**Kick-off: restaurant delivery robot**

A rental firm wants a self-driving robot that carries dishes to tables. It has open load levels, an advertising screen and a head that turns and nods. Units change sites often: they get knocked by chairs, leaned on and mopped around. We plan 3,000 a year.

**Load.** Four levels, 10 kg each, 40 kg in all. Every level takes a covered dish 110 mm high; at least three take two 200 mm plates side by side. People reach the dishes from behind and from both sides.

**Size.** At most 550 mm wide, 650 mm deep, 1,550 mm high and 70 kg empty. It turns on the spot within a 750 mm circle.

**Driving.** 1 m/s. Fully laden, it stops within 0.6 m on level floor, dry or freshly mopped, and climbs a 1 in 12 ramp in both conditions. Floors have steps and hollows of 5 mm.

**Stability.** It passes the 10 degree tilt test of IEC 60335-1, empty and laden. Empty, it withstands a 75 N sideways push at any height.

**Guests.** The advertising screen is upright and at least 20 inches. The head turns 45 degrees each way and faces both seated and standing guests. Children will push it, also with the power off; that must not break it. Staff need a stop button within reach from behind.

**Power.** Nine hours on a charge. The firm's docks have two sprung contacts, 125 and 152 mm above the floor, that supply 29.4 V at 4 A.

**Upkeep.** Spilt soup must not reach the electronics. A technician with hand tools reaches the fuses and the computers' plugs without removing the trays.

**Our plant.** We are an appliance maker. We have no welding shop, and everything is assembled by hand at benches.

The designer's answer:

**What the load does to a narrow robot**

The robot weighs about 62 kg empty, so 102 kg laden. A 1 in 12 ramp then asks for 102 × 9.81 × 0.083 = 83 N, plus rolling drag. Stopping at 1.2 m/s² takes 0.42 m from 1 m/s and 122 N. The hard cases are wet grip, and a push high up on an empty robot.

**Trays behind the screen**

A shelf frame with a post at each side would carry the trays easily, but the posts stand where guests reach in. I put one column near the front, hang the screen on its face and cantilever three trays behind it. The top of the base is the fourth level.

The tray rims lie at 484, 707 and 954 mm. Each tray is 486 × 358 mm with a 444 × 316 mm mat, enough for two 200 mm plates. The tightest level is the base: 131 mm from its mat to the belly of the lowest tray.

**Where the wheels go**

Two driven wheels in the middle steer by their difference in speed. With the axle 150 mm further back, the chest's front corners would sweep a 0.91 m circle. With a central axle the tray corners set it, at 0.67 m.

Four castors carry the ends. On a rigid six-wheeled chassis, a hollow under a tyre takes away its drive. Sprung wheels would follow the floor, but their grip would hardly grow with the payload. So each side gets a rocker of bent 6 mm steel, with a front castor at one end and a hub motor at the other, on a 10 mm pin. A tyre can drop 7.5 mm and rise 10.5 mm against the castors before the rocker meets a rubber buffer. I estimate 127 N on each tyre empty and 160 N laden.

The bought 165 mm hub motors give 5 N m each: 2 × 5 / 0.0825 = 121 N, and 291 N at their 12 N m peak. On a wet floor grip sets the limit, not torque.

The screen pulls the weight forward. The battery therefore lies at the rear, with a cast-iron block of about 4.8 kg under it, between the rear castors. These castors carry an estimated 60 N each, 266 mm behind the pivots, or 32 N m; the iron supplies 12 N m of that. With it they lift at about 1.5 m/s² of braking. Without it they would lift at about 0.9, below the 1.2 that I brake at. Down a 1 in 12 ramp gravity takes up 0.8 of the 1.5, so braking there must be gentler, also from the stop button; by how much has to be worked out.

**Column and tray arms without welding**

Two 25 × 50 mm aluminium extrusions stand on a 6 mm steel deck plate, tied by a bent spine, gussets and a top bridge. Their 8 mm end walls take the screws of the rear cover. Bolts clamp the joints and 5 mm spring pins fix their angles, which replaces a welding jig.

Each tray sits on two bent brackets of 2.5 mm steel. Where a bracket leaves the column it is an angle of about 27 × 25 mm, with a section modulus near 460 mm³. If someone leans with 300 N on the middle of the tray's rear edge, each bracket sees 150 × 374 = 56,000 N mm, or about 120 MPa. Mild steel, which yields at 235, would bear that. But the same lean on a rear corner puts about 1.65 × 300 N on one bracket, at 349 mm: some 375 MPa, and mild steel would bend. It would need a section of well over 460 × 375 / 235 = 734 mm³, at some cost in dish height. So the brackets are of S500MC, which yields at 500 and still bends at a radius of one thickness. The tray runs on 108 mm past their ends; whether its 2.5 mm PC-ABS bears the same lean, or needs longer brackets, is still to be calculated.

At 3,000 a year, laser cutting and bending suit these frames: there are no press tools, and flat patterns can change. Bends need reliefs, and holes that must line up are drilled in jigs afterwards.

**A head that gives way**

The turn runs in two 25 × 37 × 7 bearings. Its 0.7 N m motor drives through 24 and 72 teeth, which gives about 1.9 N m after losses. Weight adds no torque about a vertical axis. The cables pass through a 16 mm bore; with only 90 degrees of travel, no slip ring is needed.

For the nod, the head weighs an estimated 2.2 kg, and its centre lies less than 64 mm ahead of the axis: at most 1.4 N m. A 3.5 N m worm motor holds it without a brake, but a child's push would then load the worm. So a clutch sits between the motor's shaft and the neck. Two disc springs press a hub on a lining with 570 N: 0.35 × 570 × 10.6 mm = 2.1 N m, and the springs' sliding rims add about 0.7. It should slip at 2.4 to 3.3 N m, below what the worm holds. Pins stop both motions 4 degrees past their range.

**Covers that shed soup**

Thermoformed covers would need trimmed openings and glued-on bosses. At this volume I mould them, mostly in ABS, with 2 to 3 mm walls, draft and, on the front covers, bosses for screws driven from behind. The rear shell and deck cover enclose the battery and power board, so they are flame-retardant PC-ABS.

The deck cover laps over the rear shell, and a curb and two gutters lead spills outside. Silicone boots seal the tray brackets where they leave the column. The column's hatch closes on a foam gasket.

Small runs of round parts are turned, the gears are hobbed, and the counterweight is sand cast.

**Power and stopping**

A lithium pack with seven groups of cells in series suits the dock's 29.4 V. It stores 25.9 × 35 = 907 Wh, against a mean of 60 W. Its 49 cells of 5 Ah weigh about 4.4 kg with their case and take 215 × 140 mm, so the pack reaches some 30 mm forward over the edge of its step. The dock's 4 A fills it overnight, in about nine hours. Two nickel-plated brass bars in the rear bay meet the dock.

The stop button sits in the back of the hood at 1,105 mm. One contact makes the wheel driver brake and drops its relay a second later. The other cuts the head's motors. A steel fork behind the button takes a blow on it.

Motor leads follow the rockers, with slack at the pivots. The cables for the chest, trays and head climb between the uprights.

**Building and opening it**

The chassis takes its counterweight, rear castors, rockers and battery, then the deck plate. Nose, mast, chest and head are built as units on the bench, where a straight driver reaches their screws. The trays go on from the top down, and the hatch closes last.

For service, the deck mat and four plugs come out, four screws follow, and the deck cover slides off under the lowest tray. Fuses, power board and navigation computer lie beneath. The hatch opens on the plugs of the display computer and the neck board. The wheel driver hangs under the deck plate and takes longer to reach.

**Check against the memo**

- Volume, 3,000 a year: the processes suit it. Tooling is not costed.
- Payload, 4 × 10 kg: to be tested. In the middle of a tray, 10 kg puts 49 × 195 / 460 = 21 MPa in each bracket.
- Dish height: met, 131 mm at the tightest place against 110. Plates: met on three levels, 444 mm of mat for 400. Access from three sides: met, as nothing stands behind the column.
- Size: met, 486 mm wide, up to 550 with the wider base, and 1,399 mm high of 1,550 allowed. It is 555 mm deep, or about 590 with the head turned fully, of 650.
- Mass: met as drawn, 62.4 kg. The added iron makes it 66.4, which leaves 3.6 kg for cables, brakes and base: to be weighed. Turning circle: met, 0.67 m of 0.75.
- Speed: met, 1 m/s with the wheels at 116 rpm. Stop: 0.42 m dry. An estimated 105 N of wet grip gives 0.49 m laden, or 0.52 m if the changes use up the 70 kg, to be tested.
- Ramp: met dry, as the motors' rated 121 N and 192 N of grip, somewhat less on the slope, exceed 90 N plus drag. **Missed wet and laden**: the tyres grip with 2 × 160 × 0.3 = 96 N on the level and less on the slope, against 83 N plus some 15 N of drag, or 90 N plus drag at 70 kg empty. The tyres need a compound with more wet grip, proved laden on a mopped ramp.
- Uneven floor: hollows under a tyre met, as it drops 7.5 mm. **Steps missed from a standstill**: laden, the two front castors need about 2 × 160 × 0.75 = 240 N to climb 5 mm, and the tyres grip with 2 × 160 × 0.6 = 192 N dry. Empty, it is 182 N against 152 N. The rear pair, which laden bears 1,040 − 640 = 400 N, added iron included, would need wheels of about 101 mm, and the chassis leaves 70 mm for the whole castor. So the controller must make a stalled robot back off 0.1 m and take a run-up: at 0.3 m/s it brings 106 × 0.3² / 2 = 4.8 J against 400 × 0.005 = 2 J of lift. Steps taken with a run-up are to be tested.
- Tilt: to be tested, empty and laden. Empty and nose down, the rear castors lift at about 8.4 degrees and the body settles 3.7 degrees onto its buffers. To stay down at 10 they need 32 × tan 10° / tan 8.4° = 38 N m; 4 kg more iron at the rear gives 42. The wider base has to make room for it between the castors.
- Push: **missed at the head**. The empty robot lifts a wheel at 608 N × 0.14 m = 85 N m, so it bears 75 N up to about 1.1 m but only 61 N at the top of the head, 1.4 m up. A base using the full 550 mm would add about 36 mm of lever and bear some 76 N there, with next to nothing to spare. With the added iron it bears 647 × 0.176 / 1.4 = 81 N. So the base must widen, and its wheels with it, at some cost in the aisles; as the lever is an estimate, a push at the head must prove it.
- Screen: met, 23.8 inches against 20. Head turn: met, 45 degrees each way. Facing standing guests: met, the face tilts up to 49 degrees upward. **Facing seated guests: missed**, as its lowest pose still looks 14 degrees up from a height of 1.28 m, over their heads. The nod must reach below level; its room over the hood has to be worked out.
- Pushing the head with the power off: the clutch protects the nod as far as its stop pin. The load that the pins of both motions then take must be worked out. Back-driving the turn is to be tested.
- Stop button: met, reached from behind, 1,105 mm up and about 270 mm in from the trays' rear edge.
- Nine hours: met by the sum, with displays dimmed at rest. A pack of 20.8 Ah, or 539 Wh, would give just under nine hours at 60 W, with no margin for ageing. With an estimated 10 W more to hold the brakes open, 35 Ah gives 907 × 0.8 / 70 = 10.4 hours when aged to 80%. Those 70 W are to be measured over a shift.
- Dock contacts: met, 125 and 152 mm.
- Spills: to be tested; no protection class is specified for the hub motors, and their order must name one.
- Chair knocks: not shown; the base's 3 mm covers and light rings need an impact test.
- Service: met for the fuses and the computers' plugs.
- No welding, bench assembly: met.

There is no mechanical brake. Without power the driver shorts the motors, so the robot creeps on a ramp. Each wheel needs a spring-applied brake of over 90 × 0.0825 / 2 = 3.7 N m, enough for 70 kg empty and 40 kg of dishes, with a hand release. Its place beside the hub motor and the way to reach its release have to be worked out. Closed brakes also keep the robot from rolling away under a child's push: from behind and 1 m up, 42 / 0.95 = 44 N lifts the rear castors, so the push that tips it over has to be worked out and tested, and the front castors moved forward if a child can manage it. Several covers have seams within 2 degrees of the mould's pull, and those moulds need hardened wear faces.

Five changes are not in the model below yet, and its release waits for all of them: brakes, tyres, base, iron and nod.

design.py (build123d, millimetres) builds the pieces and their assembly, and ends with product, the parts list, where each made piece names the folder of its shop programs. Its other words: bodies: what moves as one, the first standing still; joins: how the copies of a body hold; joints: a tree, each at 0 in the pose drawn; holds_by: the pair that keeps a setting, or hand, or load; flexible: thin and springy; stops: copies that meet at the end of a range; couples: gears, screws, belts and cables; rolls: how it runs on the floor; cables: drawn only; order: each copy with the way it comes from, and how far; show: about six seconds of the product at work; along: threaded on before the wire is fixed; carries: the load of its use; yearly: how many are made in a year; spec: the ratings, loads, sizes and flows of such a product; drives: what moves each axis; tools: tool points with their payload. Part 1 of 5:

FILE: design.py
"""Restaurant delivery robot: two hub motors, three trays, a chest display, and a head that turns and nods.

z is up, the robot faces -y, and the origin lies on the floor between the drive wheels.
"""
import functools
import math
from bisect import bisect
from itertools import accumulate

from build123d import *


X, Y, Z = Vector(1, 0, 0), Vector(0, 1, 0), Vector(0, 0, 1)
SIDES = (1, -1)
ON = (Align.CENTER, Align.CENTER, Align.MIN)
UNDER = (Align.CENTER, Align.CENTER, Align.MAX)

# ---------------------------------------------------------------- skin
WALL = 3  # large covers
THIN = 2.5  # trays, head and small covers
GAP = 0.6  # seams
WELL_D, BACK_WELL_D = 13.6, 15.6  # screw wells
LEAN = 0.03  # draft on both sides of the widest line
MID = -30  # widest line of the base, where its front and rear covers part
SEAM = -112  # where the white front of the column meets its dark back
# Level sections: z, half width, front, widest line, fullness (2 is an ellipse).
FRONT = [(-20, 172, -196, MID, 2.5), (18, 203, -209, MID, 2.5), (43, 216, -215, MID, 2.5), (107, 235, -236, MID, 2.4), (170, 239, -248, MID, 2.4),
         (270, 216, -247, -42, 2.5), (372, 172, -242, -86, 2.7), (470, 164, -238, SEAM, 2.5), (760, 147, -217, SEAM, 2.4), (1010, 127, -200, SEAM, 2.25),
         (1085, 120, -194, SEAM, 2.2), (1130, 114, -183, -105, 2.2), (1172, 105, -142, -88, 2.2)]
SHOULDER = [(235, 238, -248, MID, 2.4), (256, 233, -247, MID, 2.4), (271, 218, -246, MID, 2.6), (287, 200, -245, -34, 2.8), (318, 183, -244, -52, 2.8)]
FLANK = sorted(FRONT[:5] + SHOULDER + FRONT[6:])  # toward the sides the waist steps in over a shoulder
TAIL = [(-20, 226), (18, 244), (43, 252), (107, 265), (170, 270), (235, 269), (252, 265), (265, 257), (300, 232)]  # z, rear of the base
HAUNCH, HAUNCH_Z = 3, (10, 190)  # between these heights the rear gains as much in fullness, to cover its castors
LAP, LAP_TUCK, LAP_Y = 6, 1.4, (5, 45)  # the rear shell rises inside the deck cover, so that spills run over the seam
BACK = [(260, -82, 4), (900, -82, 4), (958, -82, 4), (1045, -18.4, 4.6), (1085, -20, 4.6)]  # z, rear of the column, fullness
# Domes: z, half width, front, widest line, rear, fullness, and that of the rear where it differs.
DECK = [(246, 234, -247, MID, 268, 2.4), (265, 228, -244, MID, 262, 2.4), (280, 218, -200, MID, 252, 2.45), (291, 203, -205, MID, 238, 2.5),
        (299, 188, -230, MID, 222, 2.6), (302, 174, -230, MID, 205, 2.7)]
# The hood's crest lies behind the head's sweep
HOOD = [(1010, 127, -200, SEAM, -17, 2.25, 4.6), (1085, 120, -194, SEAM, -20, 2.2, 4.6), (1130, 115, -183, -92, -21.8, 2.2, 4.2), (1144, 112, -148, -73, -22.4, 1.85, 3.5),
        (1158, 108, -94, -56, -24, 1.9, 2.6), (1176, 101, -67, -45, -26, 2.1, 2.1), (1189, 84, -57, -42, -29, 2.2, 2.1), (1195, 46, -49, -41, -33, 2.2, 2.1)]
FOOT, FOOT_BLEND = (43, 22, 32, 36), (1.4, 1.8)  # bulge over a front castor: bearing from the front, angles before and past it, rise; its inner blend is the crisper
FOOT_Z, FOOT_H = 30, 96
RIM_Z, RIM_TOP = 18, 43
BAND_END, BAND_BEVEL = -33, 8
BAND_EDGE = [(-270, 107), (-198, 133.2), (BAND_END, 135)]  # lower edge of the grey band from the side: y, z
BAND_TOP = [(-270, 190), (BAND_END, 187.5)]  # its level edges slope by their draft
SLOT_Z, SLOT_H, SLOT_END, SLOT_TAPER = 167, 34, -42, 2.5
SLOT_WALL = [(100, -157.5), (197, -112), (208, -20)]  # rear wall of the lidar slot: x, y
EYE_Z, EYE_W, EYE_H, EYE_BEAD = 134, 60, 14, 2  # depth camera window
RING_Z, RING_R, RING_W = 170, 71, 7  # side light
SIDE_GATE_Z = RING_Z - RING_R + GAP + RING_W + 0.5  # a flat on the side cover's edge keeps its gate off the light
SHOULDER_Z, SHOULDER_R, WAIST_TOP = 264, 28, 470
BEVEL_DEEP, SHOULDER_BEVEL, COLLAR_BEVEL = 1.2, (11, 4.5), 16  # crescents along the white covers' edges, and their slopes; the shoulder's flattens to keep its draft
ARCH = [(SEAM, 1045), (-148, 1080), (-164, 1099), (-177, 1120), (-190, 1146)]  # edge of the collar from the side: y, z
HOOD_Z, DECK_TOP = ARCH[0][1], DECK[-1][0]
GRILLE_X, GRILLE_Z, GRILLE_PITCH, GRILLE_HOLES = 57, 1093, 3.8, (1.8, 1.8, 1.8, 1.6, 1.4, 1.2, 1.1, 1, 1)  # the holes grow finer from the middle outward
GRILLE_FIELD = (-3, 28, 20)  # an oval that fades toward the middle of the collar: its shift and half axes
BAY_Y, BAY_W, BAY_H, BAY_Z = 238, 170, 152, 161  # service bay at the rear
BASIN_W, BASIN_Y, BASIN_DEEP = 310, (-70, 170), 3  # fourth load level
GUTTER_Y, GUTTER_W, CURB_H, CURB_T = 72, 24, 4, 2.2  # the basin drains over the lapped seam; a curb shuts its front and sides
LEDGE_Z, LEDGE_OUT = 312, 15  # drips from the column fall behind the curb
TONGUE_W, TONGUE_T, TONGUE_L, TONGUE_PLAY = 6, 1.5, 8, 0.4  # ribs that reach across a seam and keep the next cover in line
RIM_TONGUES, BACK_TONGUES = (10, 72, 115, 168), (420, 560, 780, 990)  # turns and heights
HATCH_Z, HATCH, HATCH_WINDOW = 813, (176, 172), (110, 150)  # over the plugs of the display computer and the neck board
LAND_Y, HATCH_WELL_D, GASKET_W, GASKET_T, GASKET_FITTED = -81, 19, 6, 4, 2.7  # the hatch squeezes a foam frame on a flat of the column's back
KEY_AT = Vector(205, -40, 280)

# ---------------------------------------------------------------- chest
CHEST_LEAN = 4
CHEST = Pos(0, -253, 761) * Rot(90 - CHEST_LEAN, 0, 0)  # z out of the glass, y up along it
CHEST_W, CHEST_H, CHEST_CROWN, CHEST_CORNER = 364, 654, 712, 76
CHEST_RIM, CHEST_PART, CHEST_DEEP, CHEST_GLASS, LIP = 12.5, 22, 34, 3, 1.5
CHEST_PLAY, FACE_PLAY = 1.5, 0.8  # round the glasses, for the mouldings' scatter and 40 K of cooling
NOTCH_W, NOTCH_H = 76, 7
PANEL_W, PANEL_H, PANEL_T, VESA = 315, 545, 11.5, 100  # 23.8 inch panel, VESA 100
CARRIER_Z, CARRIER_T = -18, 3
FLOOR_EYE_KNEE, FLOOR_EYE_TILT, FLOOR_EYE_SEAT = -293, 25, 11  # the floor camera looks ahead from a tab of the carrier
TOUCH, TOUCH_AT = (24, 60, 1.6), (139, -99)  # touch controller, on the back of the panel
CHEST_POST = 35
SPINE_Z = CARRIER_Z - CARRIER_T - CHEST_POST
SPRUE_PAD_Z = -CHEST_DEEP - 0.6  # on the column, behind the chest
PAW_X, PAW_Y, PAW_W, PAW_H, PAW_FULL = 176, 145, 52, 86, 2.7
PAW_FRONT = [(-8, 0.4), (LIP, 0), (8, -1.5), (15, -7), (19, -15), (20, -21)]  # z, change of the half sizes
DIMPLE_AT, DIMPLE_TILT, DIMPLE_R, DIMPLE_DEEP = Vector(24, 0, 9), 27, 100, 1.3  # a dished oval in the paw's outer side
PAW_BACK = [(-53, -20), (-52, -13), (-46, -5), (-34, -1.5), (LIP, 0), (10, 0.3)]
PAW_SCREW_X = 168

# ---------------------------------------------------------------- neck and head
NECK_Y, NOD_Z, NOD = -152, 1234, 24  # the face looks up by NOD
NOD_RANGE = (-25, 10)  # up and down from there
NOD_AT = Vector(0, -35, -64)  # the nod axis in the head
HEAD = Pos(0, NECK_Y, NOD_Z) * Rot(90 - NOD, 0, 0) * Pos(-NOD_AT)  # z out of the glass, y up along it
FACE_W, FACE_H, FACE_FULL, FACE_T = 320, 224, 3.15, 2
HEAD_PART = -38
BEZEL = [(-46, 9.3), (HEAD_PART, 9), (-20, 7.8), (-4, 5.4), (0.4, 4), (LIP, 2)]  # z, beyond the glass
DOME = [(-96, 22, -26, 26, 2.2), (-92, 58, -50, 64, 2.3), (-82, 96, -66, 88, 2.4), (-66, 135, -88, 105, 2.7), (-50, 160, -110, 116, 3), (HEAD_PART, 169, -121, 121, FACE_FULL),
        (-28, 170.5, -123, 122, FACE_FULL)]  # z, half width, bottom, top, fullness
FACE_PANEL = (268, 158, 6)  # 11.6 inch panel
LENS_Y, LENS_D = 95, 16
HEAD_PLATE_Z, HEAD_PLATE_T = -16, 2
CRADLE_IN, CRADLE_LEG, CRADLE_BASE, CRADLE_Y, CRADLE_END = 18, 7, 8, (-55, 8), -86
YOKE_IN, YOKE_T, YOKE_W, YOKE_DROP = 27, 3, 36, 40
NOD_BEARING = (12, 21, 5, 1.1)  # F6801: bore, outside, width, flange
NOD_SEAT = NOD_BEARING[1] - 0.01  # M7
HUB_D, HUB_T, HUB_PILOT, HUB_CIRCLE = 30, 7, 14, 23
NOD_JOURNAL, NOD_FLOAT = NOD_BEARING[0] - 0.02, 0.7  # the hubs slide into their bearings; end play at the idle one, for the scatter of the yoke's bends
WORM_BOSS, WORM_PILOT, WORM_SINK = 13, 2, (8.5, 2.5)  # the gearbox's bush; depth of its pilot in the cheek; counterbores of its screws
# The nod's slip clutch: two disc springs press the hub on a lining with 570 N. It slips at 2.4 to 3.3 N m, under the 3.5 that the worm holds
LINING, DISC, DISC_SQUEEZE = (28, 1), (25, 12.2, 0.7, 1.6), 0.6  # across, thick; DIN 2093 C 25: outside, bore, thickness, free height
CLUTCH_D, CLUTCH_T, CLUTCH_CIRCLE = 42, 3, 35  # its cover
CLUTCH_DEEP = LINING[1] + HUB_T + 2 * (DISC[3] - DISC_SQUEEZE)
# A drum about the nod axis shuts the head's notch, and the nape of the head laps over it: the gaps stay the same in every pose
SHROUD_R, SHROUD_X, SHROUD_GAP, SHROUD_FRONT, SHROUD_TOP, SHROUD_EYE, NAPE_LIP = 52, YOKE_IN + YOKE_T + 0.5 + THIN, 2, -27, 9, 24, 17
REBATE = (40, 2)  # in the top of the neck, for the shroud's lip
POST_D, NECK_BORE, NECK_FOOT, NECK_CIRCLE, NECK_PILOT = 44, 16, 1032, 33, 20
NECK_TOP = NOD_Z - YOKE_DROP - YOKE_T
NECK_BEARING = (25, 37, 7)  # 6805
BEARING_Z = (1066, 1099)
HOUSING_D, HOUSING_FLANGE, HOUSING_T, HOUSING_PILOT, HOUSING_TOP, HOUSING_CIRCLE = 46, 66, 5, 40, 1111, 56
MODULE, GEAR_TEETH, PINION_TEETH, BACKLASH = 1, 72, 24, 0.2
GEAR_Z, GEAR_T, GEAR_HUB_Z, PINION_HUB_Z, GEAR_SET_Z, PINION_SET_Z = 1049, 7, 1037, 1039, 1043, 1045
PINION_Y = NECK_Y + MODULE * (GEAR_TEETH + PINION_TEETH) / 2
STOP_R, STOP_PIN, STOP_ANGLE, TURN = 27, 6, 49, 45
STOP_SEAT = STOP_PIN - 0.02
GEAR_SET_ANGLE, WORM_SHAFT, WORM_FLAT, WORM_T, PAN_SHAFT = 55, 8, 1, 33, 6
KEYWAY = (8, 4.2, 2.5)  # in the neck, for the gear's set screw: long, wide, deep
GEAR_HUB_D, PINION_HUB_D, NECK_TAP = 40, 18, 10
SHOULDER_D, GEAR_SHOULDER_D = 27, 28.5  # against the bearings' inner rings; the neck's turns inside the lugs of the bore circlip
CLIP_T, CLIP_LUG = (1.5, 1.2), 5.5  # bore and shaft circlips; lugs of DIN 472 37 x 1.5
BUTTON_Z, BUTTON_HOLE = 1105, 16.4  # in the back of the hood, out of the head's reach
BACKING, BACKING_GAP = (80, 28, 14), 1.5  # the bridge's fork behind the button: width, slot, reach past the button's middle; its play to the hood's wall
BEAD_Z, BEAD_SLOPE = 1152, 22
NOD_STOP_R, NOD_STOPS = 26, [NOD_RANGE[0] - 4, NOD_RANGE[1] + 4]
MAGNET, SENSOR, SENSOR_CHIP, SENSOR_GAP = (6, 2.5), (26, 16, 1.2), 1.5, 1.3  # absolute angle sensors of turn and nod
SENSOR_REACH = SENSOR[2] + SENSOR_CHIP + SENSOR_GAP  # from a sensor's seat to its magnet

# ---------------------------------------------------------------- trays
TRAY_Z = (484, 707, 954)
TRAY_W, TRAY_L, TRAY_R, TRAY_Y = 486, 358, 85, 99
TRAY_RIM, TRAY_PART, TRAY_DEEP, LIGHT_H, LIGHT_L = 13, 8, 25, 8, 278
BRACKET_T, BRACKET_TOP, BRACKET_LOW, BRACKET_ROOT, BRACKET_END, BRACKET_OUT = 2.5, -19, -46, -62, 170, 108
BOOT_Y, BOOT_WALL, BOOT_SQUEEZE, BOOT_DRAFT = (-92, -56), 4, 0.7, 3  # a boot on each bracket fills its window in the column and its notch in the pan
TRAY_WELL_T, PAN_DRAINS = 2, (45, -55.5)  # the drains lie at the belly's lowest edge
POD_X, POD_Y, POD_W, POD_L, POD_H, POD_LENS, POD_SCREWS = 203, 35, 58, 86, 15, 38, 58
MAT_T = 1.5

# ---------------------------------------------------------------- frame and running gear
CHASSIS_T, FLOOR_Z, STEP_Z, STEP_Y, CHASSIS_W, NOSE_W = 6, 28, 76, (-112.5, 115.5), 280, 162  # the front step lies between the arms
FLOOR_WINDOW = (130, 170)
WEIGHT, WEIGHT_Y, WEIGHT_SINK_D = (180, 80, STEP_Z - FLOOR_Z), 182, 13.5  # counterweight of the chest, so that the rear castors stay down when the empty robot brakes
TAB_Y = (-208, BAY_Y - WALL)  # faces that the waist and the rear shell are screwed to
CASTORS = [(127, -165), (-127, -165), (140, 168), (-140, 168)]
CASTOR_D, CASTOR_W, CASTOR_TRAIL, CASTOR_HOLES = 50, 22, 18, 48
CASTOR_ROOM = 3  # round a swivelling wheel, in the bottom rim
WHEEL_D, WHEEL_W, WHEEL_OUT, MOTOR_CIRCLE = 165, 45, 189, 36  # 6.5 inch hub motor
AXLE_Z = WHEEL_D / 2
# Each arm is a rocker, with a front castor at one end and a hub motor at the other: the tyres bear the body, and more of it when it is laden or brakes
PIVOT_Y, PIVOT_Z, PIVOT_BLOCK, SWING = -80, 46, (32, 38, 29), (-3.7, 5.2)  # the swing lets a tyre drop 7.5 and rise 10.5 against the castors
PIN_D, PIN_HEAD, PIN_GROOVE, BUSH = 10, 15, 8, (12, 7, 18, 1)  # bush: outside, length, flange and its thickness
SHIM, PIVOT_PLAY, PIN_SPARE = (16, 1), 0.4, 2  # DIN 988 rings, picked on assembly, take up the scatter of the arm's two bends, and the pin is longer by as much
ARM_OUT, ARM_T, ARM_END, TAIL_Z = 133, 6, -33, 47  # face of the motor; sheet; end of the channel; underside of the tail
ARM_W = PIVOT_BLOCK[0] + 2 * (SHIM[1] + BUSH[3] + ARM_T) + PIVOT_PLAY
ARM_X, PIN_GRIP = ARM_OUT - ARM_W / 2, ARM_W + PIN_SPARE
BUFFER_Y, BUFFER_D, BUFFER_H = 62, 20, 10  # the tail swings between two buffers
BATTERY, BATTERY_Y, BATTERY_AHEAD, BATTERY_SOCKET = (215, 140, 85), 171, 20, (88, 40)  # on the rear step, against the weight of the chest; its middle lies ahead of its strap and pads
PAD, PAD_X, PAD_T, PAD_FITTED = (20, 90), 70, 6, 4.2  # foam strips under the pack
POST_W, POST_TAP = 20, 16
PLATE_Z, PLATE_T = 243, 6  # deck plate
PLATE_TOP = PLATE_Z + PLATE_T
UPRIGHT_X, UPRIGHT_Y, UPRIGHT_W, UPRIGHT_L, UPRIGHT_TOP = 70, -145, 25, 50, 1056
UPRIGHT_WALLS, UPRIGHT_PITCH, UPRIGHT_CHAMBER = (2.5, 8), 26, 8  # sides and ends; between the rows of bolts; their chambers
UPRIGHT_OUT, UPRIGHT_IN = UPRIGHT_X + UPRIGHT_W / 2, UPRIGHT_X - UPRIGHT_W / 2
UPRIGHT_FRONT, UPRIGHT_REAR = UPRIGHT_Y - UPRIGHT_L / 2, UPRIGHT_Y + UPRIGHT_L / 2
BRIDGE_Z, BRIDGE_T, BRIDGE_PLAY, STAY_TOP = 1060, 3, 0.15, 1140
DOWEL, DOWEL_HOLE, PIVOT_DOWEL, MAST_DOWEL = 5, 5.1, 10, 28  # spring pins set the toe of the wheels, the mast, the trays and the bridge
BRIDGE_TOP = BRIDGE_Z + BRIDGE_T
EYE_NOSE, EYE_PROUD = -239, 2.5
SENSOR_Y, SENSOR_T, LIDAR_W, LIDAR_D, LIDAR_Z = -216, 2.5, 60, 54, (84, 146, 181)
LIDAR_Y = SENSOR_Y + LIDAR_W / 2
GUSSET_T, SPINE_T, STAY_T, STRAP_T, STAY_X = 3, 2, 2, 2, 58
SIDE_X, SIDE_T = 214, 2  # outer face of the side brackets
STANDOFF = 8
POWER_BOARD, POWER_AT, NECK_BOARD, NECK_BOARD_Y, BOARD_T, BOARD_R = (108, 150), (55, 112), (90, 70), 112, 1.6, 3
DRIVER, DRIVER_AT, COMPUTER, COMPUTER_AT = (97, 130, 30), (0, -82), (92, 110, 30), (-56, 118)  # the driver hangs across, under the deck plate
PLAYER, PLAYER_Y = (90, 120, 22), 0
JACK, SLIM_JACK = (13, 8, 3), (9, 4, 3)  # sockets; the plugs of the slim ones pass the neck and the grommets
EYE_JACK, FLOOR_EYE_JACK, DOCK_EYE_JACK, SENSOR_JACK = ((-26, -8.5, 4.5), -Y), ((0, 8, 4.5), Y), ((0, 0, -7), -Z), ((0, 6, 1.4), Y, (7, 2.8, 4))
CONTACT, CONTACT_Z = (100, 15, 5), (125, 152)  # the dock's two sprung bars reach into the bay and meet them
MAIN_CUTOUT, KEY_CUTOUT, FAN_PITCH, FAN_T = (22, 28.5), (8.5, 13.5), 32, 10
FAN_AT, DOCK_EYE_AT, SWITCH_AT, SOCKET_AT = ((x, 192) for x in (-55, 0, 38, 70))  # x, z in the bay
DOCK_LENS, STUD_HOLE, TERMINAL_T = 12, 9, 0.8


def both(points):
    """Each point and its mirror image across the middle."""
    return [(side * p[0], *p[1:]) for p in points for side in SIDES]


def polar(r, angles):
    return [(r * math.cos(math.radians(a)), r * math.sin(math.radians(a))) for a in angles]


def corners(w, h, x=0, y=0):
    return [(x + i * w / 2, y + j * h / 2) for j in SIDES for i in SIDES]


# Fixing points
POSTS = both([(UPRIGHT_X, UPRIGHT_Y), (CASTORS[2][0] + CASTOR_HOLES / 2, CASTORS[2][1] - CASTOR_HOLES / 2)])  # the rear ones share a screw with their castor
STOP_POSTS = both([(ARM_X, BUFFER_Y)])  # they hang from the deck plate, over the arms' tails
ARM_BOLTS = [corners(CASTOR_HOLES, CASTOR_HOLES, x, y) for x, y in CASTORS[:2]]
CASTOR_BOLTS = [p for x, y in CASTORS[2:] for p in corners(CASTOR_HOLES, CASTOR_HOLES, x, y) if p not in POSTS]
BLOCK_BOLTS, BLOCK_DOWELS = corners(18, 24)[::3], corners(18, 24)[1:3]  # on the two diagonals of a pivot block
PIVOT_BOLTS, PIVOT_DOWELS = ([(side * ARM_X + x, PIVOT_Y + y) for side in SIDES for x, y in points] for points in (BLOCK_BOLTS, BLOCK_DOWELS))
STRAP_BOLTS = corners(BATTERY[0] + 34, 18, 0, BATTERY_Y)
RIM_BOLTS, WEIGHT_BOLTS = both([(106, -45), (106, 25), (45, -97), (45, 205)]), both([(40, WEIGHT_Y)])  # the rim's last two go into the counterweight
SENSOR_BOLTS = both([(45, -192)])
SKIRT_BOSSES, BAND_BOSSES = both([(42, 102)]), both([(46, EYE_Z)])  # x, z
SKIRT_ENDS, BAND_ENDS, ENDS_Y, ENDS_KNEE = both([(194, 104)]), both([(194, 140)]), -146, -96  # their bosses on the side brackets
EYE_BOLTS, LIDAR_BOLTS = both([(35, EYE_Z)]), both([(20, 100)])  # x, z
WAIST_BOSSES = both([(120, 270), (102, 345)])  # x, z
BAY_BOLTS = both([(60, 97), (60, 226)])  # x, z
WING_BOLTS = [(x, y + POST_W / 2, SLOT_Z) for x, y in POSTS[2:]]  # of the rear shell, on the rear posts
GROOVE_X = 223
SIDE_BOSSES, SIDE_BOLTS = [(-22, 214), (2, 200)], [(192, -22), (192, 2)]  # y, z and x, y
REAR_ROW, FRONT_ROW = (UPRIGHT_Y + side * UPRIGHT_PITCH / 2 for side in SIDES)
GUSSET_BOLTS, GUSSET_FEET = [(REAR_ROW, 272), (FRONT_ROW, 345)], [(102, y) for y in (-155, -75, 12)]  # y, z and x, y
TRAY_BOLTS = [(REAR_ROW, -36), (FRONT_ROW, 8)]  # y, z from the tray's rim
BRIDGE_BOLTS = [(REAR_ROW, 1036), (FRONT_ROW, 1018)]  # y, z
UPRIGHT_BOLTS = GUSSET_BOLTS + [(y, level + z) for level in TRAY_Z for y, z in TRAY_BOLTS] + BRIDGE_BOLTS
GUSSET_DOWELS, TRAY_DOWELS, BRIDGE_DOWELS = ([(a[0], b[1]), (b[0], a[1])] for a, b in (GUSSET_BOLTS, TRAY_BOLTS, BRIDGE_BOLTS))  # on the bolts' other diagonal
UPRIGHT_DOWELS = GUSSET_DOWELS + [(y, level + z) for level in TRAY_Z for y, z in TRAY_DOWELS] + BRIDGE_DOWELS
BACK_BOLTS, HATCH_BOLTS = both([(UPRIGHT_X, z) for z in (375, 620, 1000)]), corners(2 * UPRIGHT_X, 124, 0, HATCH_Z)  # x, z
DECK_BOLTS, PLUG_HEAD = both([(138, -45), (120, 112)]), 15
TRAY_SCREWS = both([(99, -25), (99, 150)])
CHEST_POSTS, COLUMN_BOSSES = both([(35, -230), (35, 198)]), both([(35, -265), (35, 228)])  # in the chest's frame
CHEST_BOSSES, FLOOR_EYE_BOLTS = corners(220, 578), both([(28, 0)])
HEAD_BOSSES, LENS_BOLTS = corners(170, 174), both([(13, LENS_Y)])
CRADLE_BOLTS = corners(22, 44, 0, sum(CRADLE_Y) / 2)
WORM_BOLTS = corners(48, 30, NOD_AT.Y + 11, NOD_AT.Z)  # y, z
HUB_BOLTS, CLUTCH_BOLTS = (polar(circle / 2, (30, 150, 270)) for circle in (HUB_CIRCLE, CLUTCH_CIRCLE))
YOKE_BOLTS = polar(NECK_CIRCLE / 2, (45, 135, 225, 315))
HOUSING_BOLTS = polar(HOUSING_CIRCLE / 2, (-12, 50, 130, 192))
PAN_BOLTS = [(x, y + 7) for x, y in polar(15.5, (90, 210, 330))]  # from the motor's shaft
STAY_BOLTS, HOOD_BOSSES = both([(70, -95), (70, -79)]), both([(46, -87)])
SENSOR_HOLES, HANGER_BOLTS, HANGER_T = both([(9, 0)]), both([(9, -63)]), 3
DRIVER_BOLTS, COMPUTER_BOLTS, PLAYER_BOLTS = (corners(70, case[1] + 14) for case in (DRIVER, COMPUTER, PLAYER))
POWER_HOLES, NECK_HOLES = (corners(w - 10, h - 10) for w, h in (POWER_BOARD, NECK_BOARD))
MOTOR_BOLTS = polar(MOTOR_CIRCLE / 2, (45, 135, 225, 315))
GROMMETS, GROMMET_HOLE = [(0, -150), (0, -10), (39, -10), (68, -10)] + both([(18, 201)]), 25
CHEST_CABLES, BRIDGE_CABLES, BRIDGE_HOLE = (0, -90), (42, -100), 18
HEAD_CABLES, SPINE_HOLE, SMALL_HOLE = [(0, 45), (0, 76)], 30, 18
FAN_HOLES, CONTACT_HOLES, DOCK_EYE_BOLTS = corners(FAN_PITCH, FAN_PITCH)[::3], both([(35, 0)]), both([(13, 0)])
POWER_PLUGS = {"battery": (-16, -62), "drives": (13, -62), "switch": (-29, 64), "dock": (-5, 64), "cord": (22, 64), "computer": (-46, 0), "column": (-46, -13), "fan": (-47, 13),
               "stop": (42, -50), "neck": (42, -40), "halt": (35, -64), "right lamp": (46, 36), "left lamp": (46, 45), "link": (44, 55)}
FUSE_AT = (-26, -38)
NECK_PLUGS = {"supply": (-20, -28), "link": (0, -29), "turn": (-17, 29), "nod": (17, 29), "turn angle": (-38, 19), "nod angle": (38, 19),
              **{f"light {2 * k + n}": (-side * 39, 10 * k - 17) for k in range(len(TRAY_Z)) for n, side in enumerate(SIDES, 1)}}
PLAYER_JACKS = {name: (27 * (k % 3 - 1), 16 * (k // 3)) for k, name in enumerate(
    ("supply", "chest", "network", "touch", "link", "spare", "right pod", "face camera", "left pod", "right speaker", "face", "left speaker"))}
STRIP_X, STRIP_L, LAMP_R, LAMP_W, LAMP_GAP = 222, 220, 61, 10, 40  # the side lamp is an arc behind its light ring
SPEAKER_EARS, SPEAKER_Z, SPEAKER_TURN = 48, -61, 25
CLEAR = {3: 3.4, 4: 4.5, 6: 6.6}  # clearance holes; tapped holes are drawn at the thread's size
CLINCH, CLINCH_DEEP = {3: (4.2, 6.3, 1.5), 4: (5.4, 7.9, 2), 6: (8.7, 11, 4)}, 0.9  # self-clinching nuts: hole, body, height; length of their shank


# ================================================================ surfaces and features
def curve(rows, key):
    """The row at key, on a smooth curve through the rows that never overshoots them."""
    k = min(max(bisect([r[0] for r in rows], key) - 1, 0), len(rows) - 2)

    def rate(i, j):
        i = min(max(i, 0), len(rows) - 2)
        return (rows[i + 1][j] - rows[i][j]) / (rows[i + 1][0] - rows[i][0])

    def slope(i, j):
        p, q = rate(i - 1, j), rate(i, j)
        return 2 * p * q / (p + q) if p * q > 0 else 0

    a, b = rows[k], rows[k + 1]
    h = b[0] - a[0]
    t = (key - a[0]) / h
    return [(1 + 2 * t) * (1 - t) ** 2 * a[j] + t * t * (3 - 2 * t) * b[j] + h * t * (1 - t) * ((1 - t) * slope(k, j) - t * slope(k + 1, j)) for j in range(1, len(a))]


def by_run(rows):
    """Rows of a dome, keyed by the distance along its profile."""
    runs = accumulate((math.hypot(b[0] - a[0], b[1] - a[1]) for a, b in zip(rows, rows[1:])), initial=0)
    return [(run, *row) for run, row in zip(runs, rows)]


def steps(first, last, count):
    return [first + (last - first) * k / count for k in range(count + 1)]


def oval(half, depth, full, turn, lean=0.0):
    """A point of a superellipse about its centre, turn degrees from the front (-y) toward +x."""
    s, c = math.sin(math.radians(turn)), math.cos(math.radians(turn))
    r = (abs(s) ** full + abs(c) ** full) ** (-1 / full)
    return (half - lean * depth * r * c) * r * s, -depth * r * c


def ease(t):
    t = min(max(t, 0), 1)
    return t * t * (3 - 2 * t)


def pushed(x, y, rise):
    return x * (1 + rise / math.hypot(x, y)), y * (1 + rise / math.hypot(x, y))


def with_feet(x, y, z):
    bearing, (at, before, past, rise), (inner, outer) = math.degrees(math.atan2(abs(x), -y)), FOOT, FOOT_BLEND
    share = max(1 - ((bearing - at) / (before if bearing < at else past)) ** 2 - (max(z - FOOT_Z, 0) / FOOT_H) ** 2.6, 0)
    return pushed(x, y, rise * share ** (inner + (outer - inner) * ease((bearing - at) / 36 + 0.5)))


def front_face(z, turn):
    share = ease((abs(turn) - 28) / 44)
    half, nose, mid, full = (a + (b - a) * share for a, b in zip(curve(FRONT, z), curve(FLANK, z)))
    x, y = with_feet(*oval(half, mid - nose, full, turn, LEAN), z)
    return Vector(x, mid + y, z)


def rear_face(z, turn):
    half, _, _, full = curve(FLANK, z)
    share = ease((90 - abs(turn % 360 - 180)) / 10) * ease((z - SHOULDER[0][0]) / (SHOULDER_Z - SHOULDER[0][0]))  # toward its lap it takes the deck cover's plan
    full += (DECK[1][5] - full) * share + HAUNCH * ease((HAUNCH_Z[1] - z) / (HAUNCH_Z[1] - HAUNCH_Z[0])) ** 2
    x, y = oval(half - LAP_TUCK * share, curve(TAIL, z)[0] - MID, full, turn, -LEAN)
    return Vector(x, MID + y, z)


def base_face(z, turn):
    return (front_face if math.cos(math.radians(turn)) > 0 else rear_face)(z, turn)


def band_face(z, turn):
    """The front, bevelled in toward the lidar slot."""
    p, low, high = front_face(z, turn), SLOT_Z - SLOT_H / 2, SLOT_Z + SLOT_H / 2
    sink = BAND_BEVEL * ease(1 - abs(turn) / 80) * ease((z - low + SLOT_H) / (SLOT_H + 6)) * ease((high + 4 - z) / SLOT_H * 1.2)
    x, y = pushed(p.X, p.Y - MID, -sink)
    return Vector(x, MID + y, z)


def flank_at(y, z):
    """The point on the right of the waist or the column that lies at y, z from the side."""
    half, nose, mid, full = curve(FLANK, z)
    return Vector((half - LEAN * (mid - y)) * (1 - (abs(mid - y) / (mid - nose)) ** full) ** (1 / full), y, z)


def back_face(z, turn):
    """The column's back, as wide as its front is at the seam."""
    tail, full = curve(BACK, z)
    x, y = oval(flank_at(SEAM, z).X, tail - SEAM, full, turn, -LEAN)
    return Vector(x, SEAM + y, z)


def skin(face, levels, turns, inset=0.0):
    """The solid behind a face, lofted through sections that lie inset from it. Less than a full turn is closed by a chord."""
    closed, wires = turns[-1] - turns[0] == 360, []
    for s in levels:
        ring = []
        for t in turns[:-1] if closed else turns:
            normal = (face(s, t + 0.2) - face(s, t - 0.2)).cross(face(s + 0.1, t) - face(s - 0.1, t)).normalized() if inset else Z
            ring.append(face(s, t) - normal * inset)
        if s in (levels[0], levels[-1]):
            ring = [Vector(p.X, p.Y, face(s, 0).Z + (inset if s == levels[0] else -inset)) for p in ring]
        edge = Edge.make_spline(ring, periodic=closed, parameters=list(range(len(turns))))
        wires.append(Wire([edge] if closed else [edge, Edge.make_line(ring[-1], ring[0])]))
    return Solid.make_loft(wires)


def dome(rows, inset, count, around=36, lean=0.0, part=(0, 1)):
    """A solid through rows of z, half width, front, widest line, rear and fullness, over that part of its profile."""
    rows = by_run(rows)

    def face(run, turn):
        z, half, nose, mid, tail, *full = curve(rows, run)
        fore = math.cos(math.radians(turn)) > 0
        x, y = oval(half, mid - nose, full[0], turn, lean) if fore else oval(half, tail - mid, full[-1], turn, -lean)
        return Vector(x, mid + y, z)

    return skin(face, steps(part[0] * rows[-1][0], part[1] * rows[-1][0], count), steps(-177, 183, around), inset)


def pillow(rows, w, h, full):
    """Dome rows for an outline of w x h that grows by each row's second figure."""
    return [(z, w / 2 + d, -h / 2 - d, 0, h / 2 + d, full) for z, d in rows]


def rim_skin(inset):
    return skin(base_face, steps(RIM_Z, RIM_TOP + 11, 6), steps(-180, 180, 72), inset)


def skirt_skin(inset):
    return skin(front_face, steps(14, 164, 15), steps(-104, 104, 44), inset)


def band_skin(inset):
    return skin(band_face, steps(88, 218, 20), steps(-104, 104, 22), inset)


def waist_skin(inset):
    return skin(front_face, steps(160, 500, 28), steps(-104, 104, 24), inset)


def rear_skin(inset):
    return skin(rear_face, steps(14, 284, 30), steps(76, 284, 36), inset)


def side_skin(inset):
    return skin(base_face, steps(72, 264, 12), steps(54, 126, 12), inset)


def column_skin(inset):
    """In the chest's frame."""
    return CHEST.inverse() * skin(front_face, steps(440, 1164, 36), steps(-112, 112, 20), inset)


def back_skin(inset):
    return skin(back_face, steps(262, 1076, 44), steps(70, 290, 30), inset)


def deck_skin(inset):
    return dome(DECK, inset, 12, 40, LEAN)


def hood_skin(inset):
    return dome(HOOD, inset, 28, 56, LEAN)


def bezel_skin(inset):
    return dome(pillow(BEZEL, FACE_W, FACE_H, FACE_FULL), inset, 8 if inset else 28, 40, part=(0, 0.9 if inset else 1))


def dome_skin(inset):
    return dome([(z, half, low, 0, high, full) for z, half, low, high, full in DOME], inset, 16, 40)


def paw_skin(rows, inset):
    return dome(pillow(rows, PAW_W, PAW_H, PAW_FULL), inset, 14, 24)


def outline(points, radius=0.0):
    """A polygon with rounded corners; a point's third figure is its own radius."""
    with BuildSketch() as sketch:
        add(Face(Wire.make_polygon([p[:2] for p in (points if sum(a[0] * b[1] - b[0] * a[1] for a, b in zip(points, points[1:] + points[:1])) > 0 else points[::-1])])))
        for p in points:
            if r := (p[2] if len(p) > 2 else radius):
                fillet(sketch.vertices().sort_by_distance((*p[:2], 0))[0], r)
    return sketch.sketch


def symmetric(points, radius=0.0):
    """An outline from its right half."""
    return outline(points + [(-p[0], *p[1:]) for p in points[::-1]], radius)


def arc_slot(r, first, last, width):
    """A slot along an arc about the origin, between two angles."""
    with BuildSketch() as sketch:
        SlotArc(Edge.make_three_point_arc(*polar(r, (first, (first + last) / 2, last))), width)
    return sketch.sketch


def bent(points, t):
    """The section of a sheet along its middle line, bent at a radius of one thickness."""
    ways = [(Vector(b) - Vector(a)).normalized() for a, b in zip(points, points[1:])]
    rims = []
    for side in SIDES:
        rim = []
        for p, a, b in zip(points, ways[:1] + ways, ways + ways[-1:]):
            q = Vector(p) + Z.cross(a + b) * (side * t / 2 / (1 + a.dot(b)))
            turn = a.cross(b).Z * side
            rim.append((q.X, q.Y, 0 if abs(turn) < 1e-6 else t if turn > 0 else 2 * t))
        rims.append(rim)
    return outline(rims[0] + rims[1][::-1])


def prism(sketch, plane, first, last):
    """A sketch extruded between two offsets of a plane."""
    with BuildPart() as solid:
        with BuildSketch(plane.offset(first)):
            add(sketch)
        extrude(amount=last - first)
    return solid.part


def across(sketch):
    """A side view (y, z) run right through the robot."""
    return prism(sketch, Plane.YZ, -320, 320)


def along(sketch, first, last):
    """A front view (x, z) run from one y to another."""
    return prism(sketch, Plane.XZ, -last, -first)


def block(w, h, r, plane, length, draft):
    """A rounded rectangle on a plane, run out along its normal and growing by the draft."""
    grow = length * math.tan(math.radians(draft))
    with BuildPart() as solid:
        for offset_z, d in ((0, 0), (length, grow)):
            with BuildSketch(plane.offset(offset_z)):
                RectangleRounded(w + 2 * d, h + 2 * d, r + d)
        loft(ruled=True)
    return solid.part


def peg(at, way, d, length, draft=0.0):
    plane = Plane(at, z_dir=way)
    if not draft:
        return Solid.make_cylinder(d / 2, length, plane)
    return Solid.make_cone(d / 2, d / 2 + length * math.tan(math.radians(draft)), length, plane)


def holes(points, way, d, length):
    return [peg(p, way, d, length) for p in points]


def bosses(points, way, length, screw=4.2):
    """Cored bosses for thread-forming screws, from their free ends toward the wall."""
    return [peg(p, way, 1.8 * screw, length, 0.6).cut(peg(p, way, round(0.78 * screw, 1), length, -0.55)) for p in points]


def wells(points, way, length, inset=0.0, d=WELL_D):
    """Screw wells from their floors toward the skin: the outside, or with an inset of THIN the bore."""
    return [peg(Vector(p) + way * inset, way, d - 1.6 * inset, length, 1) for p in points]


def tongue(face, z, turn, way):
    """A rib at a cover's edge, as its root, which the wall trims, and its tip, which lies behind the next cover."""
    normal = (face(z, turn + 0.2) - face(z, turn - 0.2)).cross(face(z + 0.1, turn) - face(z - 0.1, turn)).normalized()
    out = (normal - way * normal.dot(way)).normalized()
    inner = face(z, turn) - out * (WALL / normal.dot(out) + TONGUE_PLAY + TONGUE_W)
    root = block(2 * TONGUE_W + 4, TONGUE_T + 0.3, 0.6, Plane(inner + out * (TONGUE_W + 1.5), out, -way), 32, 0.6)
    tip = block(TONGUE_W - 0.3, TONGUE_T, 0.5, Plane(inner + out * (TONGUE_W / 2 - 0.3) + way * TONGUE_L, out, -way), TONGUE_L + 1, 0.6)
    return root, tip


def bevel_section(edge, t, sink, slope):
    """Across a white cover's edge, which is given from the side and rises: what a bevel of that slope cuts away where it is sink deep."""
    p, ahead = (flank_at(q.X, q.Y) for q in (edge @ t, edge @ (t + 0.001)))
    normal = (flank_at(p.Y + 0.01, p.Z) - p).cross(flank_at(p.Y, p.Z + 0.01) - p).normalized()
    root, way = p - normal * sink, normal.cross(ahead - p).normalized() + normal * math.tan(math.radians(slope))
    return [root - way * 3, root + way * 18, root + normal * 8]


def mirrored(part):
    with BuildPart() as other:
        add(part)
        mirror(about=Plane.YZ, mode=Mode.REPLACE)
    return other.part


def ring(outer, inner, height):
    with BuildPart() as part:
        Cylinder(outer / 2, height, align=ON)
        Hole(inner / 2)
    return part.part


def turned(profile):
    """A half section (radius, z) revolved about z."""
    with BuildPart() as part:
        with BuildSketch(Plane.XZ):
            add(outline(profile))
        revolve(axis=Axis.Z)
    return part.part


# ================================================================ covers of the base (moulded)
def lifted(points, by):
    return [(y, z + by) for y, z in points]


def band_outline(grow=0.0):
    """The grey band from the side."""
    (nose, knee, low), (front, high) = lifted(BAND_EDGE, -grow), lifted(BAND_TOP, grow)
    r = (high[1] - low[1]) / 2 - 0.5
    return outline([nose, (*knee, 120), (BAND_END + grow, low[1], r), (BAND_END + grow, high[1], r), front])


def under_band(drop, floor):
    """What lies under the band's lower edge, from the side."""
    nose, knee, low = lifted(BAND_EDGE, -drop)
    return outline([nose, (nose[0], floor), (MID - GAP, floor), (MID - GAP, low[1]), (*knee, 120)])


def slot_outline(grow=0.0, r=SLOT_H / 2 - 3):
    front, rear, end = SLOT_H / 2 + grow + 0.3, SLOT_H / 2 + grow + 0.3 - SLOT_TAPER, SLOT_END + grow
    return outline([(-280, SLOT_Z - front), (end, SLOT_Z - rear, r + grow), (end, SLOT_Z + rear, r + grow), (-280, SLOT_Z + front)])


def side_opening(grow=0.0):
    return peg((-320, MID, RING_Z), X, 2 * (RING_R + grow), 640)


def rim_openings():
    """Room for the wheels, and for the castors to swivel and to rock with the arms."""
    sweep, rock = 2 * (CASTOR_TRAIL + CASTOR_ROOM) + CASTOR_D, 4
    with BuildSketch() as sketch:
        with Locations(*CASTORS[2:]):
            Circle(sweep / 2)
        with Locations(*shifted(CASTORS[:2], (0, rock / 2))):
            SlotOverall(sweep + rock, sweep, 90)
        with Locations(*both([(WHEEL_OUT - WHEEL_W / 2, 0)])):
            RectangleRounded(WHEEL_W + 6, 142, 12)
    return prism(sketch.sketch, Plane.XY, 0, RIM_Z + 12)


def make_bottom_rim():
    pads = [(x, y, FLOOR_Z - CHASSIS_T) for x, y in RIM_BOLTS]
    roots, tips = zip(*[tongue(base_face, RIM_TOP - GAP, side * turn, Z) for turn in RIM_TONGUES for side in SIDES])
    with BuildPart() as room:
        add(rim_skin(WALL))
        add([*roots, *tips, *[peg(p, -Z, 9, 2, 3) for p in pads]], mode=Mode.SUBTRACT)
    with BuildPart() as under_seam:
        Box(700, 700, RIM_TOP - GAP, align=ON)
        add(list(tips))
    with BuildPart() as rim:
        add(rim_skin(0))
        add(rim_openings(), mode=Mode.SUBTRACT)
        add(room.part, mode=Mode.SUBTRACT)
        add(under_seam.part, mode=Mode.INTERSECT)
        add(holes(pads, -Z, CLEAR[4], 10), mode=Mode.SUBTRACT)
    return rim.part


def make_skirt():
    with BuildPart() as room:
        add(skirt_skin(WALL))
        add(bosses([(x, SENSOR_Y - SENSOR_T, z) for x, z in SKIRT_BOSSES], -Y, 24), mode=Mode.SUBTRACT)
        add(bosses([(x, ENDS_Y, z) for x, z in SKIRT_ENDS], -Y, 28), mode=Mode.SUBTRACT)
    with BuildPart() as skirt:
        add(skirt_skin(0))
        add(across(under_band(GAP, RIM_TOP)), mode=Mode.INTERSECT)
        add(side_opening(), mode=Mode.SUBTRACT)
        add(room.part, mode=Mode.SUBTRACT)
    return skirt.part


def eye_bead():
    """The rim round the depth camera's window."""
    r = EYE_H / 2 + GAP + EYE_BEAD
    with BuildPart() as bead:
        add(block(EYE_W - EYE_H + 2 * r, 2 * r, r - 0.5, Plane((0, EYE_NOSE - EYE_PROUD, EYE_Z), X, Y), 16, 2))
        fillet(bead.faces().sort_by(Axis.Y)[0].edges(), 1)
    return bead.part


def make_band():
    with BuildPart() as room:
        add(band_skin(WALL))
        add(bosses([(x, SENSOR_Y - SENSOR_T, z) for x, z in BAND_BOSSES], -Y, 26), mode=Mode.SUBTRACT)
        add(bosses([(x, ENDS_Y, z) for x, z in BAND_ENDS], -Y, 28), mode=Mode.SUBTRACT)
    with BuildPart() as band:
        add(band_skin(0))
        add(across(band_outline()), mode=Mode.INTERSECT)
        add(eye_bead())
        add(room.part, mode=Mode.SUBTRACT)
        add(across(slot_outline()), mode=Mode.SUBTRACT)
        with BuildSketch(Plane.XZ.offset(-SENSOR_Y)):  # depth camera window
            with Locations((0, EYE_Z)):
                SlotOverall(EYE_W + 2 * GAP, EYE_H + 2 * GAP)
        extrude(amount=40, mode=Mode.SUBTRACT)
    return band.part


def slot_pocket(grow):
    """The air in the lidar slot, grown all round."""
    (x0, y0), (x1, y1), (x2, y2) = SLOT_WALL
    with BuildPart() as pocket:
        add(across(slot_outline(grow, 8)))
        wall = symmetric([(x0 - grow / 4, y0 + grow, 60 - grow), (x1 - grow, y1 + 0.6 * grow, 30 - grow), (x2 - grow, y2)])
        add(prism(wall, Plane.XY, 100, 240), mode=Mode.SUBTRACT)
    return pocket.part


def lidar_notch():
    r = LIDAR_D / 2 + 1.5
    return prism(symmetric([(r, LIDAR_Y - r, r - 0.5), (r + 1, LIDAR_Y + 60)]), Plane.XY, 120, LIDAR_Z[2] + 1)


def liner_bolts():
    return both([(POSTS[0][0], SLOT_WALL[0][1], SLOT_Z)]), both([(GROOVE_X, SLOT_END, SLOT_Z)])

def make_slot_liner():
    with BuildPart() as liner:
        add(slot_pocket(THIN))
        add(band_skin(WALL + GAP), mode=Mode.INTERSECT)
        add(slot_pocket(0), mode=Mode.SUBTRACT)
        add(lidar_notch(), mode=Mode.SUBTRACT)
        for points, size in zip(liner_bolts(), (4, 3)):
            add(holes(points, Y, CLEAR[size], THIN), mode=Mode.SUBTRACT)
    return liner.part


def shoulder_edge():
    """The waist's rear edge from the side; its level part slopes by its draft"""
    return [(MID - GAP, SHOULDER_Z - 0.8), (SEAM - GAP, SHOULDER_Z, SHOULDER_R)]


def shoulder_bevel():
    """The right one; it is widest round the corner."""
    edge, (steep, flat) = FilletPolyline((MID - GAP, SHOULDER_Z), (SEAM - GAP, SHOULDER_Z), (SEAM - GAP, SHOULDER_Z + 36), radius=SHOULDER_R), SHOULDER_BEVEL
    sections = [bevel_section(edge, t, (BEVEL_DEEP + 0.4) * math.sin(math.pi * t) - 0.4, steep + (flat - steep) * ease(2 * t - 0.7)) for t in steps(0.01, 0.99, 16)]
    return Solid.make_loft([Wire.make_polygon(section) for section in sections])


def make_waist():
    (front, rear), bevel = lifted(BAND_TOP, GAP), shoulder_bevel()
    side_view = [front, (MID - GAP, rear[1]), *shoulder_edge(), (SEAM - GAP, WAIST_TOP), (front[0], WAIST_TOP)]
    with BuildPart() as room:
        add(waist_skin(WALL))
        add(bosses([(x, TAB_Y[0], z) for x, z in WAIST_BOSSES], -Y, 30), mode=Mode.SUBTRACT)
    with BuildPart() as waist:
        add(waist_skin(0))
        add(across(outline(side_view)), mode=Mode.INTERSECT)
        add(side_opening(), mode=Mode.SUBTRACT)
        add(room.part, mode=Mode.SUBTRACT)
        add([bevel, mirrored(bevel)], mode=Mode.SUBTRACT)
    return waist.part


def bay_pocket(grow):
    return block(BAY_W + 2 * grow, BAY_H + 2 * grow, 12 + grow, Plane((0, BAY_Y - grow, BAY_Z), X, Y), 60, 3)


def wing_wells(inset):
    return wells(WING_BOLTS, Y, 90, inset, BACK_WELL_D)


def rear_edge():
    """The rear shell's upper edge from the side; its front part slopes by its draft"""
    return [(MID + GAP, SHOULDER_Z - 1.3), (LAP_Y[0], SHOULDER_Z), (LAP_Y[1], SHOULDER_Z + LAP), (300, SHOULDER_Z + LAP)]


def make_rear_shell():
    with BuildPart() as room:
        add(rear_skin(WALL))
        add([bay_pocket(WALL), *wing_wells(0)], mode=Mode.SUBTRACT)
    with BuildPart() as shell:
        add(rear_skin(0))
        add(across(outline([(300, RIM_TOP), (MID + GAP, RIM_TOP), *rear_edge()])), mode=Mode.INTERSECT)
        add(side_opening(), mode=Mode.SUBTRACT)
        add([bay_pocket(0), *wing_wells(THIN)], mode=Mode.SUBTRACT)
        add(room.part, mode=Mode.SUBTRACT)
        add(holes(WING_BOLTS, Y, CLEAR[4], THIN), mode=Mode.SUBTRACT)
        with BuildSketch(Plane.XZ.offset(-BAY_Y)):
            with Locations(*BAY_BOLTS):
                Circle(CLEAR[4] / 2)
            with Locations(*[(x, level) for level in CONTACT_Z for x, _ in CONTACT_HOLES], *shifted(FAN_HOLES, FAN_AT), *shifted(DOCK_EYE_BOLTS, DOCK_EYE_AT)):
                Circle(CLEAR[3] / 2)
            with Locations(*[(0, level) for level in CONTACT_Z]):
                Circle(STUD_HOLE / 2)
            with Locations(SWITCH_AT):
                Rectangle(*MAIN_CUTOUT[::-1])
            with Locations(SOCKET_AT, DOCK_EYE_AT):
                Circle(6.1)
            with Locations(FAN_AT):  # vents
                with GridLocations(0, 6, 1, 4):
                    SlotOverall(34, 3.5)
                with GridLocations(0, 30, 1, 2):
                    SlotOverall(20, 3.5)
        extrude(amount=WALL, mode=Mode.SUBTRACT)
    return shell.part


def side_disc(radius):
    """A disc about the side light's axis, less the end of the band."""
    with BuildSketch() as disc:
        with Locations((MID, RING_Z)):
            Circle(radius)
        add(band_outline(GAP), mode=Mode.SUBTRACT)
    return prism(disc.sketch, Plane.YZ, SIDE_X - 10, 260)


@functools.cache
def make_side_cover_right():
    with BuildPart() as room:
        add(side_skin(WALL))
        add(bosses([(SIDE_X, y, z) for y, z in SIDE_BOSSES], X, 28), mode=Mode.SUBTRACT)
    with BuildPart() as cover:
        add(side_skin(0))
        add(side_disc(RING_R - GAP - RING_W), mode=Mode.INTERSECT)
        split(bisect_by=Plane.XY.offset(SIDE_GATE_Z), keep=Keep.TOP)
        add(room.part, mode=Mode.SUBTRACT)
    return cover.part


def make_side_cover_left():
    return mirrored(make_side_cover_right())


@functools.cache
def make_side_light_right():
    with BuildPart() as light:
        add(side_skin(-0.5))
        add(side_disc(RING_R - GAP), mode=Mode.INTERSECT)
        add(peg((0, MID, RING_Z), X, 2 * (RING_R - GAP - RING_W) + 0.2, 260), mode=Mode.SUBTRACT)
        add(side_skin(WALL), mode=Mode.SUBTRACT)
    return light.part


def make_side_light_left():
    return mirrored(make_side_light_right())


def basin_outline(grow):
    return symmetric([(BASIN_W / 2 + grow, BASIN_Y[0] - grow, 20 + grow), (BASIN_W / 2 + grow, BASIN_Y[1] + grow, 90 + grow)])


def deck_hollows(inset):
    """Basin, gutters, screw wells and the wake key's pocket, which drains outward: their outsides, or with an inset of THIN their insides."""
    grow = THIN - inset
    with BuildSketch() as basin:
        add(basin_outline(grow))
        with Locations((0, GUTTER_Y)):
            Rectangle(BASIN_W + 100, GUTTER_W + 2 * grow)
    return [prism(basin.sketch, Plane.XY, DECK_TOP - BASIN_DEEP - grow * WALL / THIN, DECK_TOP + 5),
            *wells([(x, y, PLATE_TOP) for x, y in DECK_BOLTS], Z, 56, inset),
            block(29 + 2 * grow, 19 + 2 * grow, 2 + grow, Plane(KEY_AT + X * 8 - Z * grow), 24, 2)]


def deck_curb():
    with BuildPart() as curb:
        with BuildSketch(Plane.XY.offset(DECK_TOP - 1)):
            add(basin_outline(CURB_T + 1))
        extrude(amount=CURB_H + 1, taper=3)
        with BuildSketch(Plane.XY.offset(DECK_TOP - 1)):
            add(basin_outline(0.6))
        extrude(amount=CURB_H + 1, taper=-3, mode=Mode.SUBTRACT)
        split(bisect_by=Plane((0, GUTTER_Y - GUTTER_W / 2 - 2, DECK_TOP), X, (0, 1, 1)), keep=Keep.BOTTOM)
    return curb.part


def make_deck_cover():
    with BuildPart() as room:
        add(deck_skin(WALL))
        for hollow in deck_hollows(0):
            add(hollow, mode=Mode.SUBTRACT)
    with BuildPart() as cover:
        add(deck_skin(0))
        add(across(outline([(SEAM, SHOULDER_Z + GAP, SHOULDER_R - GAP), (300, SHOULDER_Z + GAP), (300, 320), (SEAM, 320)])), mode=Mode.INTERSECT)
        add([peg((x, y, PLATE_TOP), Z, WELL_D, SHOULDER_Z - PLATE_TOP + 2, 1) for x, y in DECK_BOLTS])  # the wells reach down to the deck plate
        add(deck_curb())
        for hollow in deck_hollows(THIN):
            add(hollow, mode=Mode.SUBTRACT)
        add(room.part, mode=Mode.SUBTRACT)
        add(holes([(x, y, PLATE_TOP) for x, y in DECK_BOLTS], Z, CLEAR[4], THIN), mode=Mode.SUBTRACT)
        with Locations(KEY_AT):
            Box(*KEY_CUTOUT, THIN, align=UNDER, mode=Mode.SUBTRACT)
    return cover.part


def make_deck_mat():
    """The plugs of the screw wells locate it"""
    with BuildPart() as mat:
        extrude(basin_outline(-1), MAT_T, dir=Z)
        with Locations(*DECK_BOLTS):
            Hole(PLUG_HEAD / 2 + 0.5)
    return mat.part


# ================================================================ covers of the column (moulded)
def arch_outline(dy, dz, low):
    """The white front of the column from the side, with its edge shifted by dy and dz."""
    edge = [(y + dy, z + dz) for y, z in ARCH]
    with BuildSketch() as sketch:
        with BuildLine():
            Spline(*edge)
            Polyline(edge[-1], (-300, edge[-1][1]), (-300, low), (edge[0][0], low), edge[0])
        make_face()
    return sketch.sketch


def grille_centres():
    """In the chest's frame."""
    y = (CHEST.inverse() * Pos(front_face(GRILLE_Z, 28))).position.Y
    return both([(GRILLE_X, round(y))])


def speaker_bosses():
    x, y = grille_centres()[0]
    return both([(x + u, y + v, SPEAKER_Z) for u, v in polar(SPEAKER_EARS / 2, (90 + SPEAKER_TURN, 270 + SPEAKER_TURN))])


def collar_bevel():
    """In the chest's frame; it is widest over the middle."""
    edge = Edge.make_spline([Vector(y - GAP, z) for y, z in ARCH])
    crest = max(t for t in steps(0, 1, 500) if (edge @ t).X > curve(FLANK, (edge @ t).Y)[1])
    right = [bevel_section(edge, crest * (1 - 0.7 * u ** 2.2), BEVEL_DEEP - 1.6 * u ** 3, COLLAR_BEVEL) for u in steps(0.15, 1, 7)]
    left = [[Vector(-p.X, p.Y, p.Z) for p in section] for section in right]
    return CHEST.inverse() * Solid.make_loft([Wire.make_polygon(section) for section in left[::-1] + right])


def grille_holes():
    """Place and diameter, about the middle of the right field."""
    shift, wide, high = GRILLE_FIELD
    rings = [(u, v, d) for k, d in enumerate(GRILLE_HOLES) for u, v in polar(k * GRILLE_PITCH, [60 * i / k for i in range(6 * k)] or [0])]
    return [(u, v, d) for u, v, d in rings if math.hypot((u - shift) / wide, v / high) < 1]


def make_column_front():
    """With the collar and its two speaker fields; in the chest's frame."""
    with BuildPart() as room:
        add(column_skin(WALL))
        add(bosses([(x, y, SPINE_Z) for x, y in COLUMN_BOSSES], Z, 24), mode=Mode.SUBTRACT)
        add(bosses(speaker_bosses(), Z, 20, 2.9), mode=Mode.SUBTRACT)
    x, y = grille_centres()[0]
    with BuildPart() as cover:
        add(column_skin(0))
        add(CHEST.inverse() * across(arch_outline(-GAP, 0, WAIST_TOP + GAP)), mode=Mode.INTERSECT)
        add(peg((0, 0, SPRUE_PAD_Z), -Z, 8, 3, 30))
        add(holes(speaker_bosses()[:2], Z, 6, 10))  # the upper bosses reach past the seam
        add(room.part, mode=Mode.SUBTRACT)
        add(holes([(x, y, SPINE_Z) for x, y in CHEST_POSTS], Z, 15, 30) + holes([(*CHEST_CABLES, SPINE_Z)], Z, 30, 30), mode=Mode.SUBTRACT)  # chest posts and cables
        add(collar_bevel(), mode=Mode.SUBTRACT)
        add([peg((side * (x + u), y + v, SPEAKER_Z - 20), Z, d, 50) for side in SIDES for u, v, d in grille_holes()], mode=Mode.SUBTRACT)
    return cover.part


def back_wells(inset):
    return wells([(x, UPRIGHT_REAR, z) for x, z in BACK_BOLTS], Y, 80, inset, BACK_WELL_D)


def hatch_land(inset):
    return block(HATCH[0] + 2 - inset, HATCH[1] + 2 - inset, 13, Plane((0, LAND_Y - inset, HATCH_Z), X, -Y), 5, 20)


def hatch_rib(grow, root, deep):
    """A rib along the hatch's window, inward from the wall at y = root."""
    (w, h), tip = (side + 2 * grow for side in HATCH_WINDOW), Plane((0, root - deep, HATCH_Z), X, Y)
    return block(w + 3, h + 3, 9.5 + grow, tip, deep + 1, 0.6).cut(block(w, h, 8 + grow, tip, deep + 1, -0.6))


def land_wells(inset):
    """The hatch's wells lie in them, so that its screws clamp both on the uprights."""
    return wells(upright_at(HATCH_BOLTS, UPRIGHT_REAR), Y, LAND_Y - UPRIGHT_REAR + (inset - 1), inset, HATCH_WELL_D)
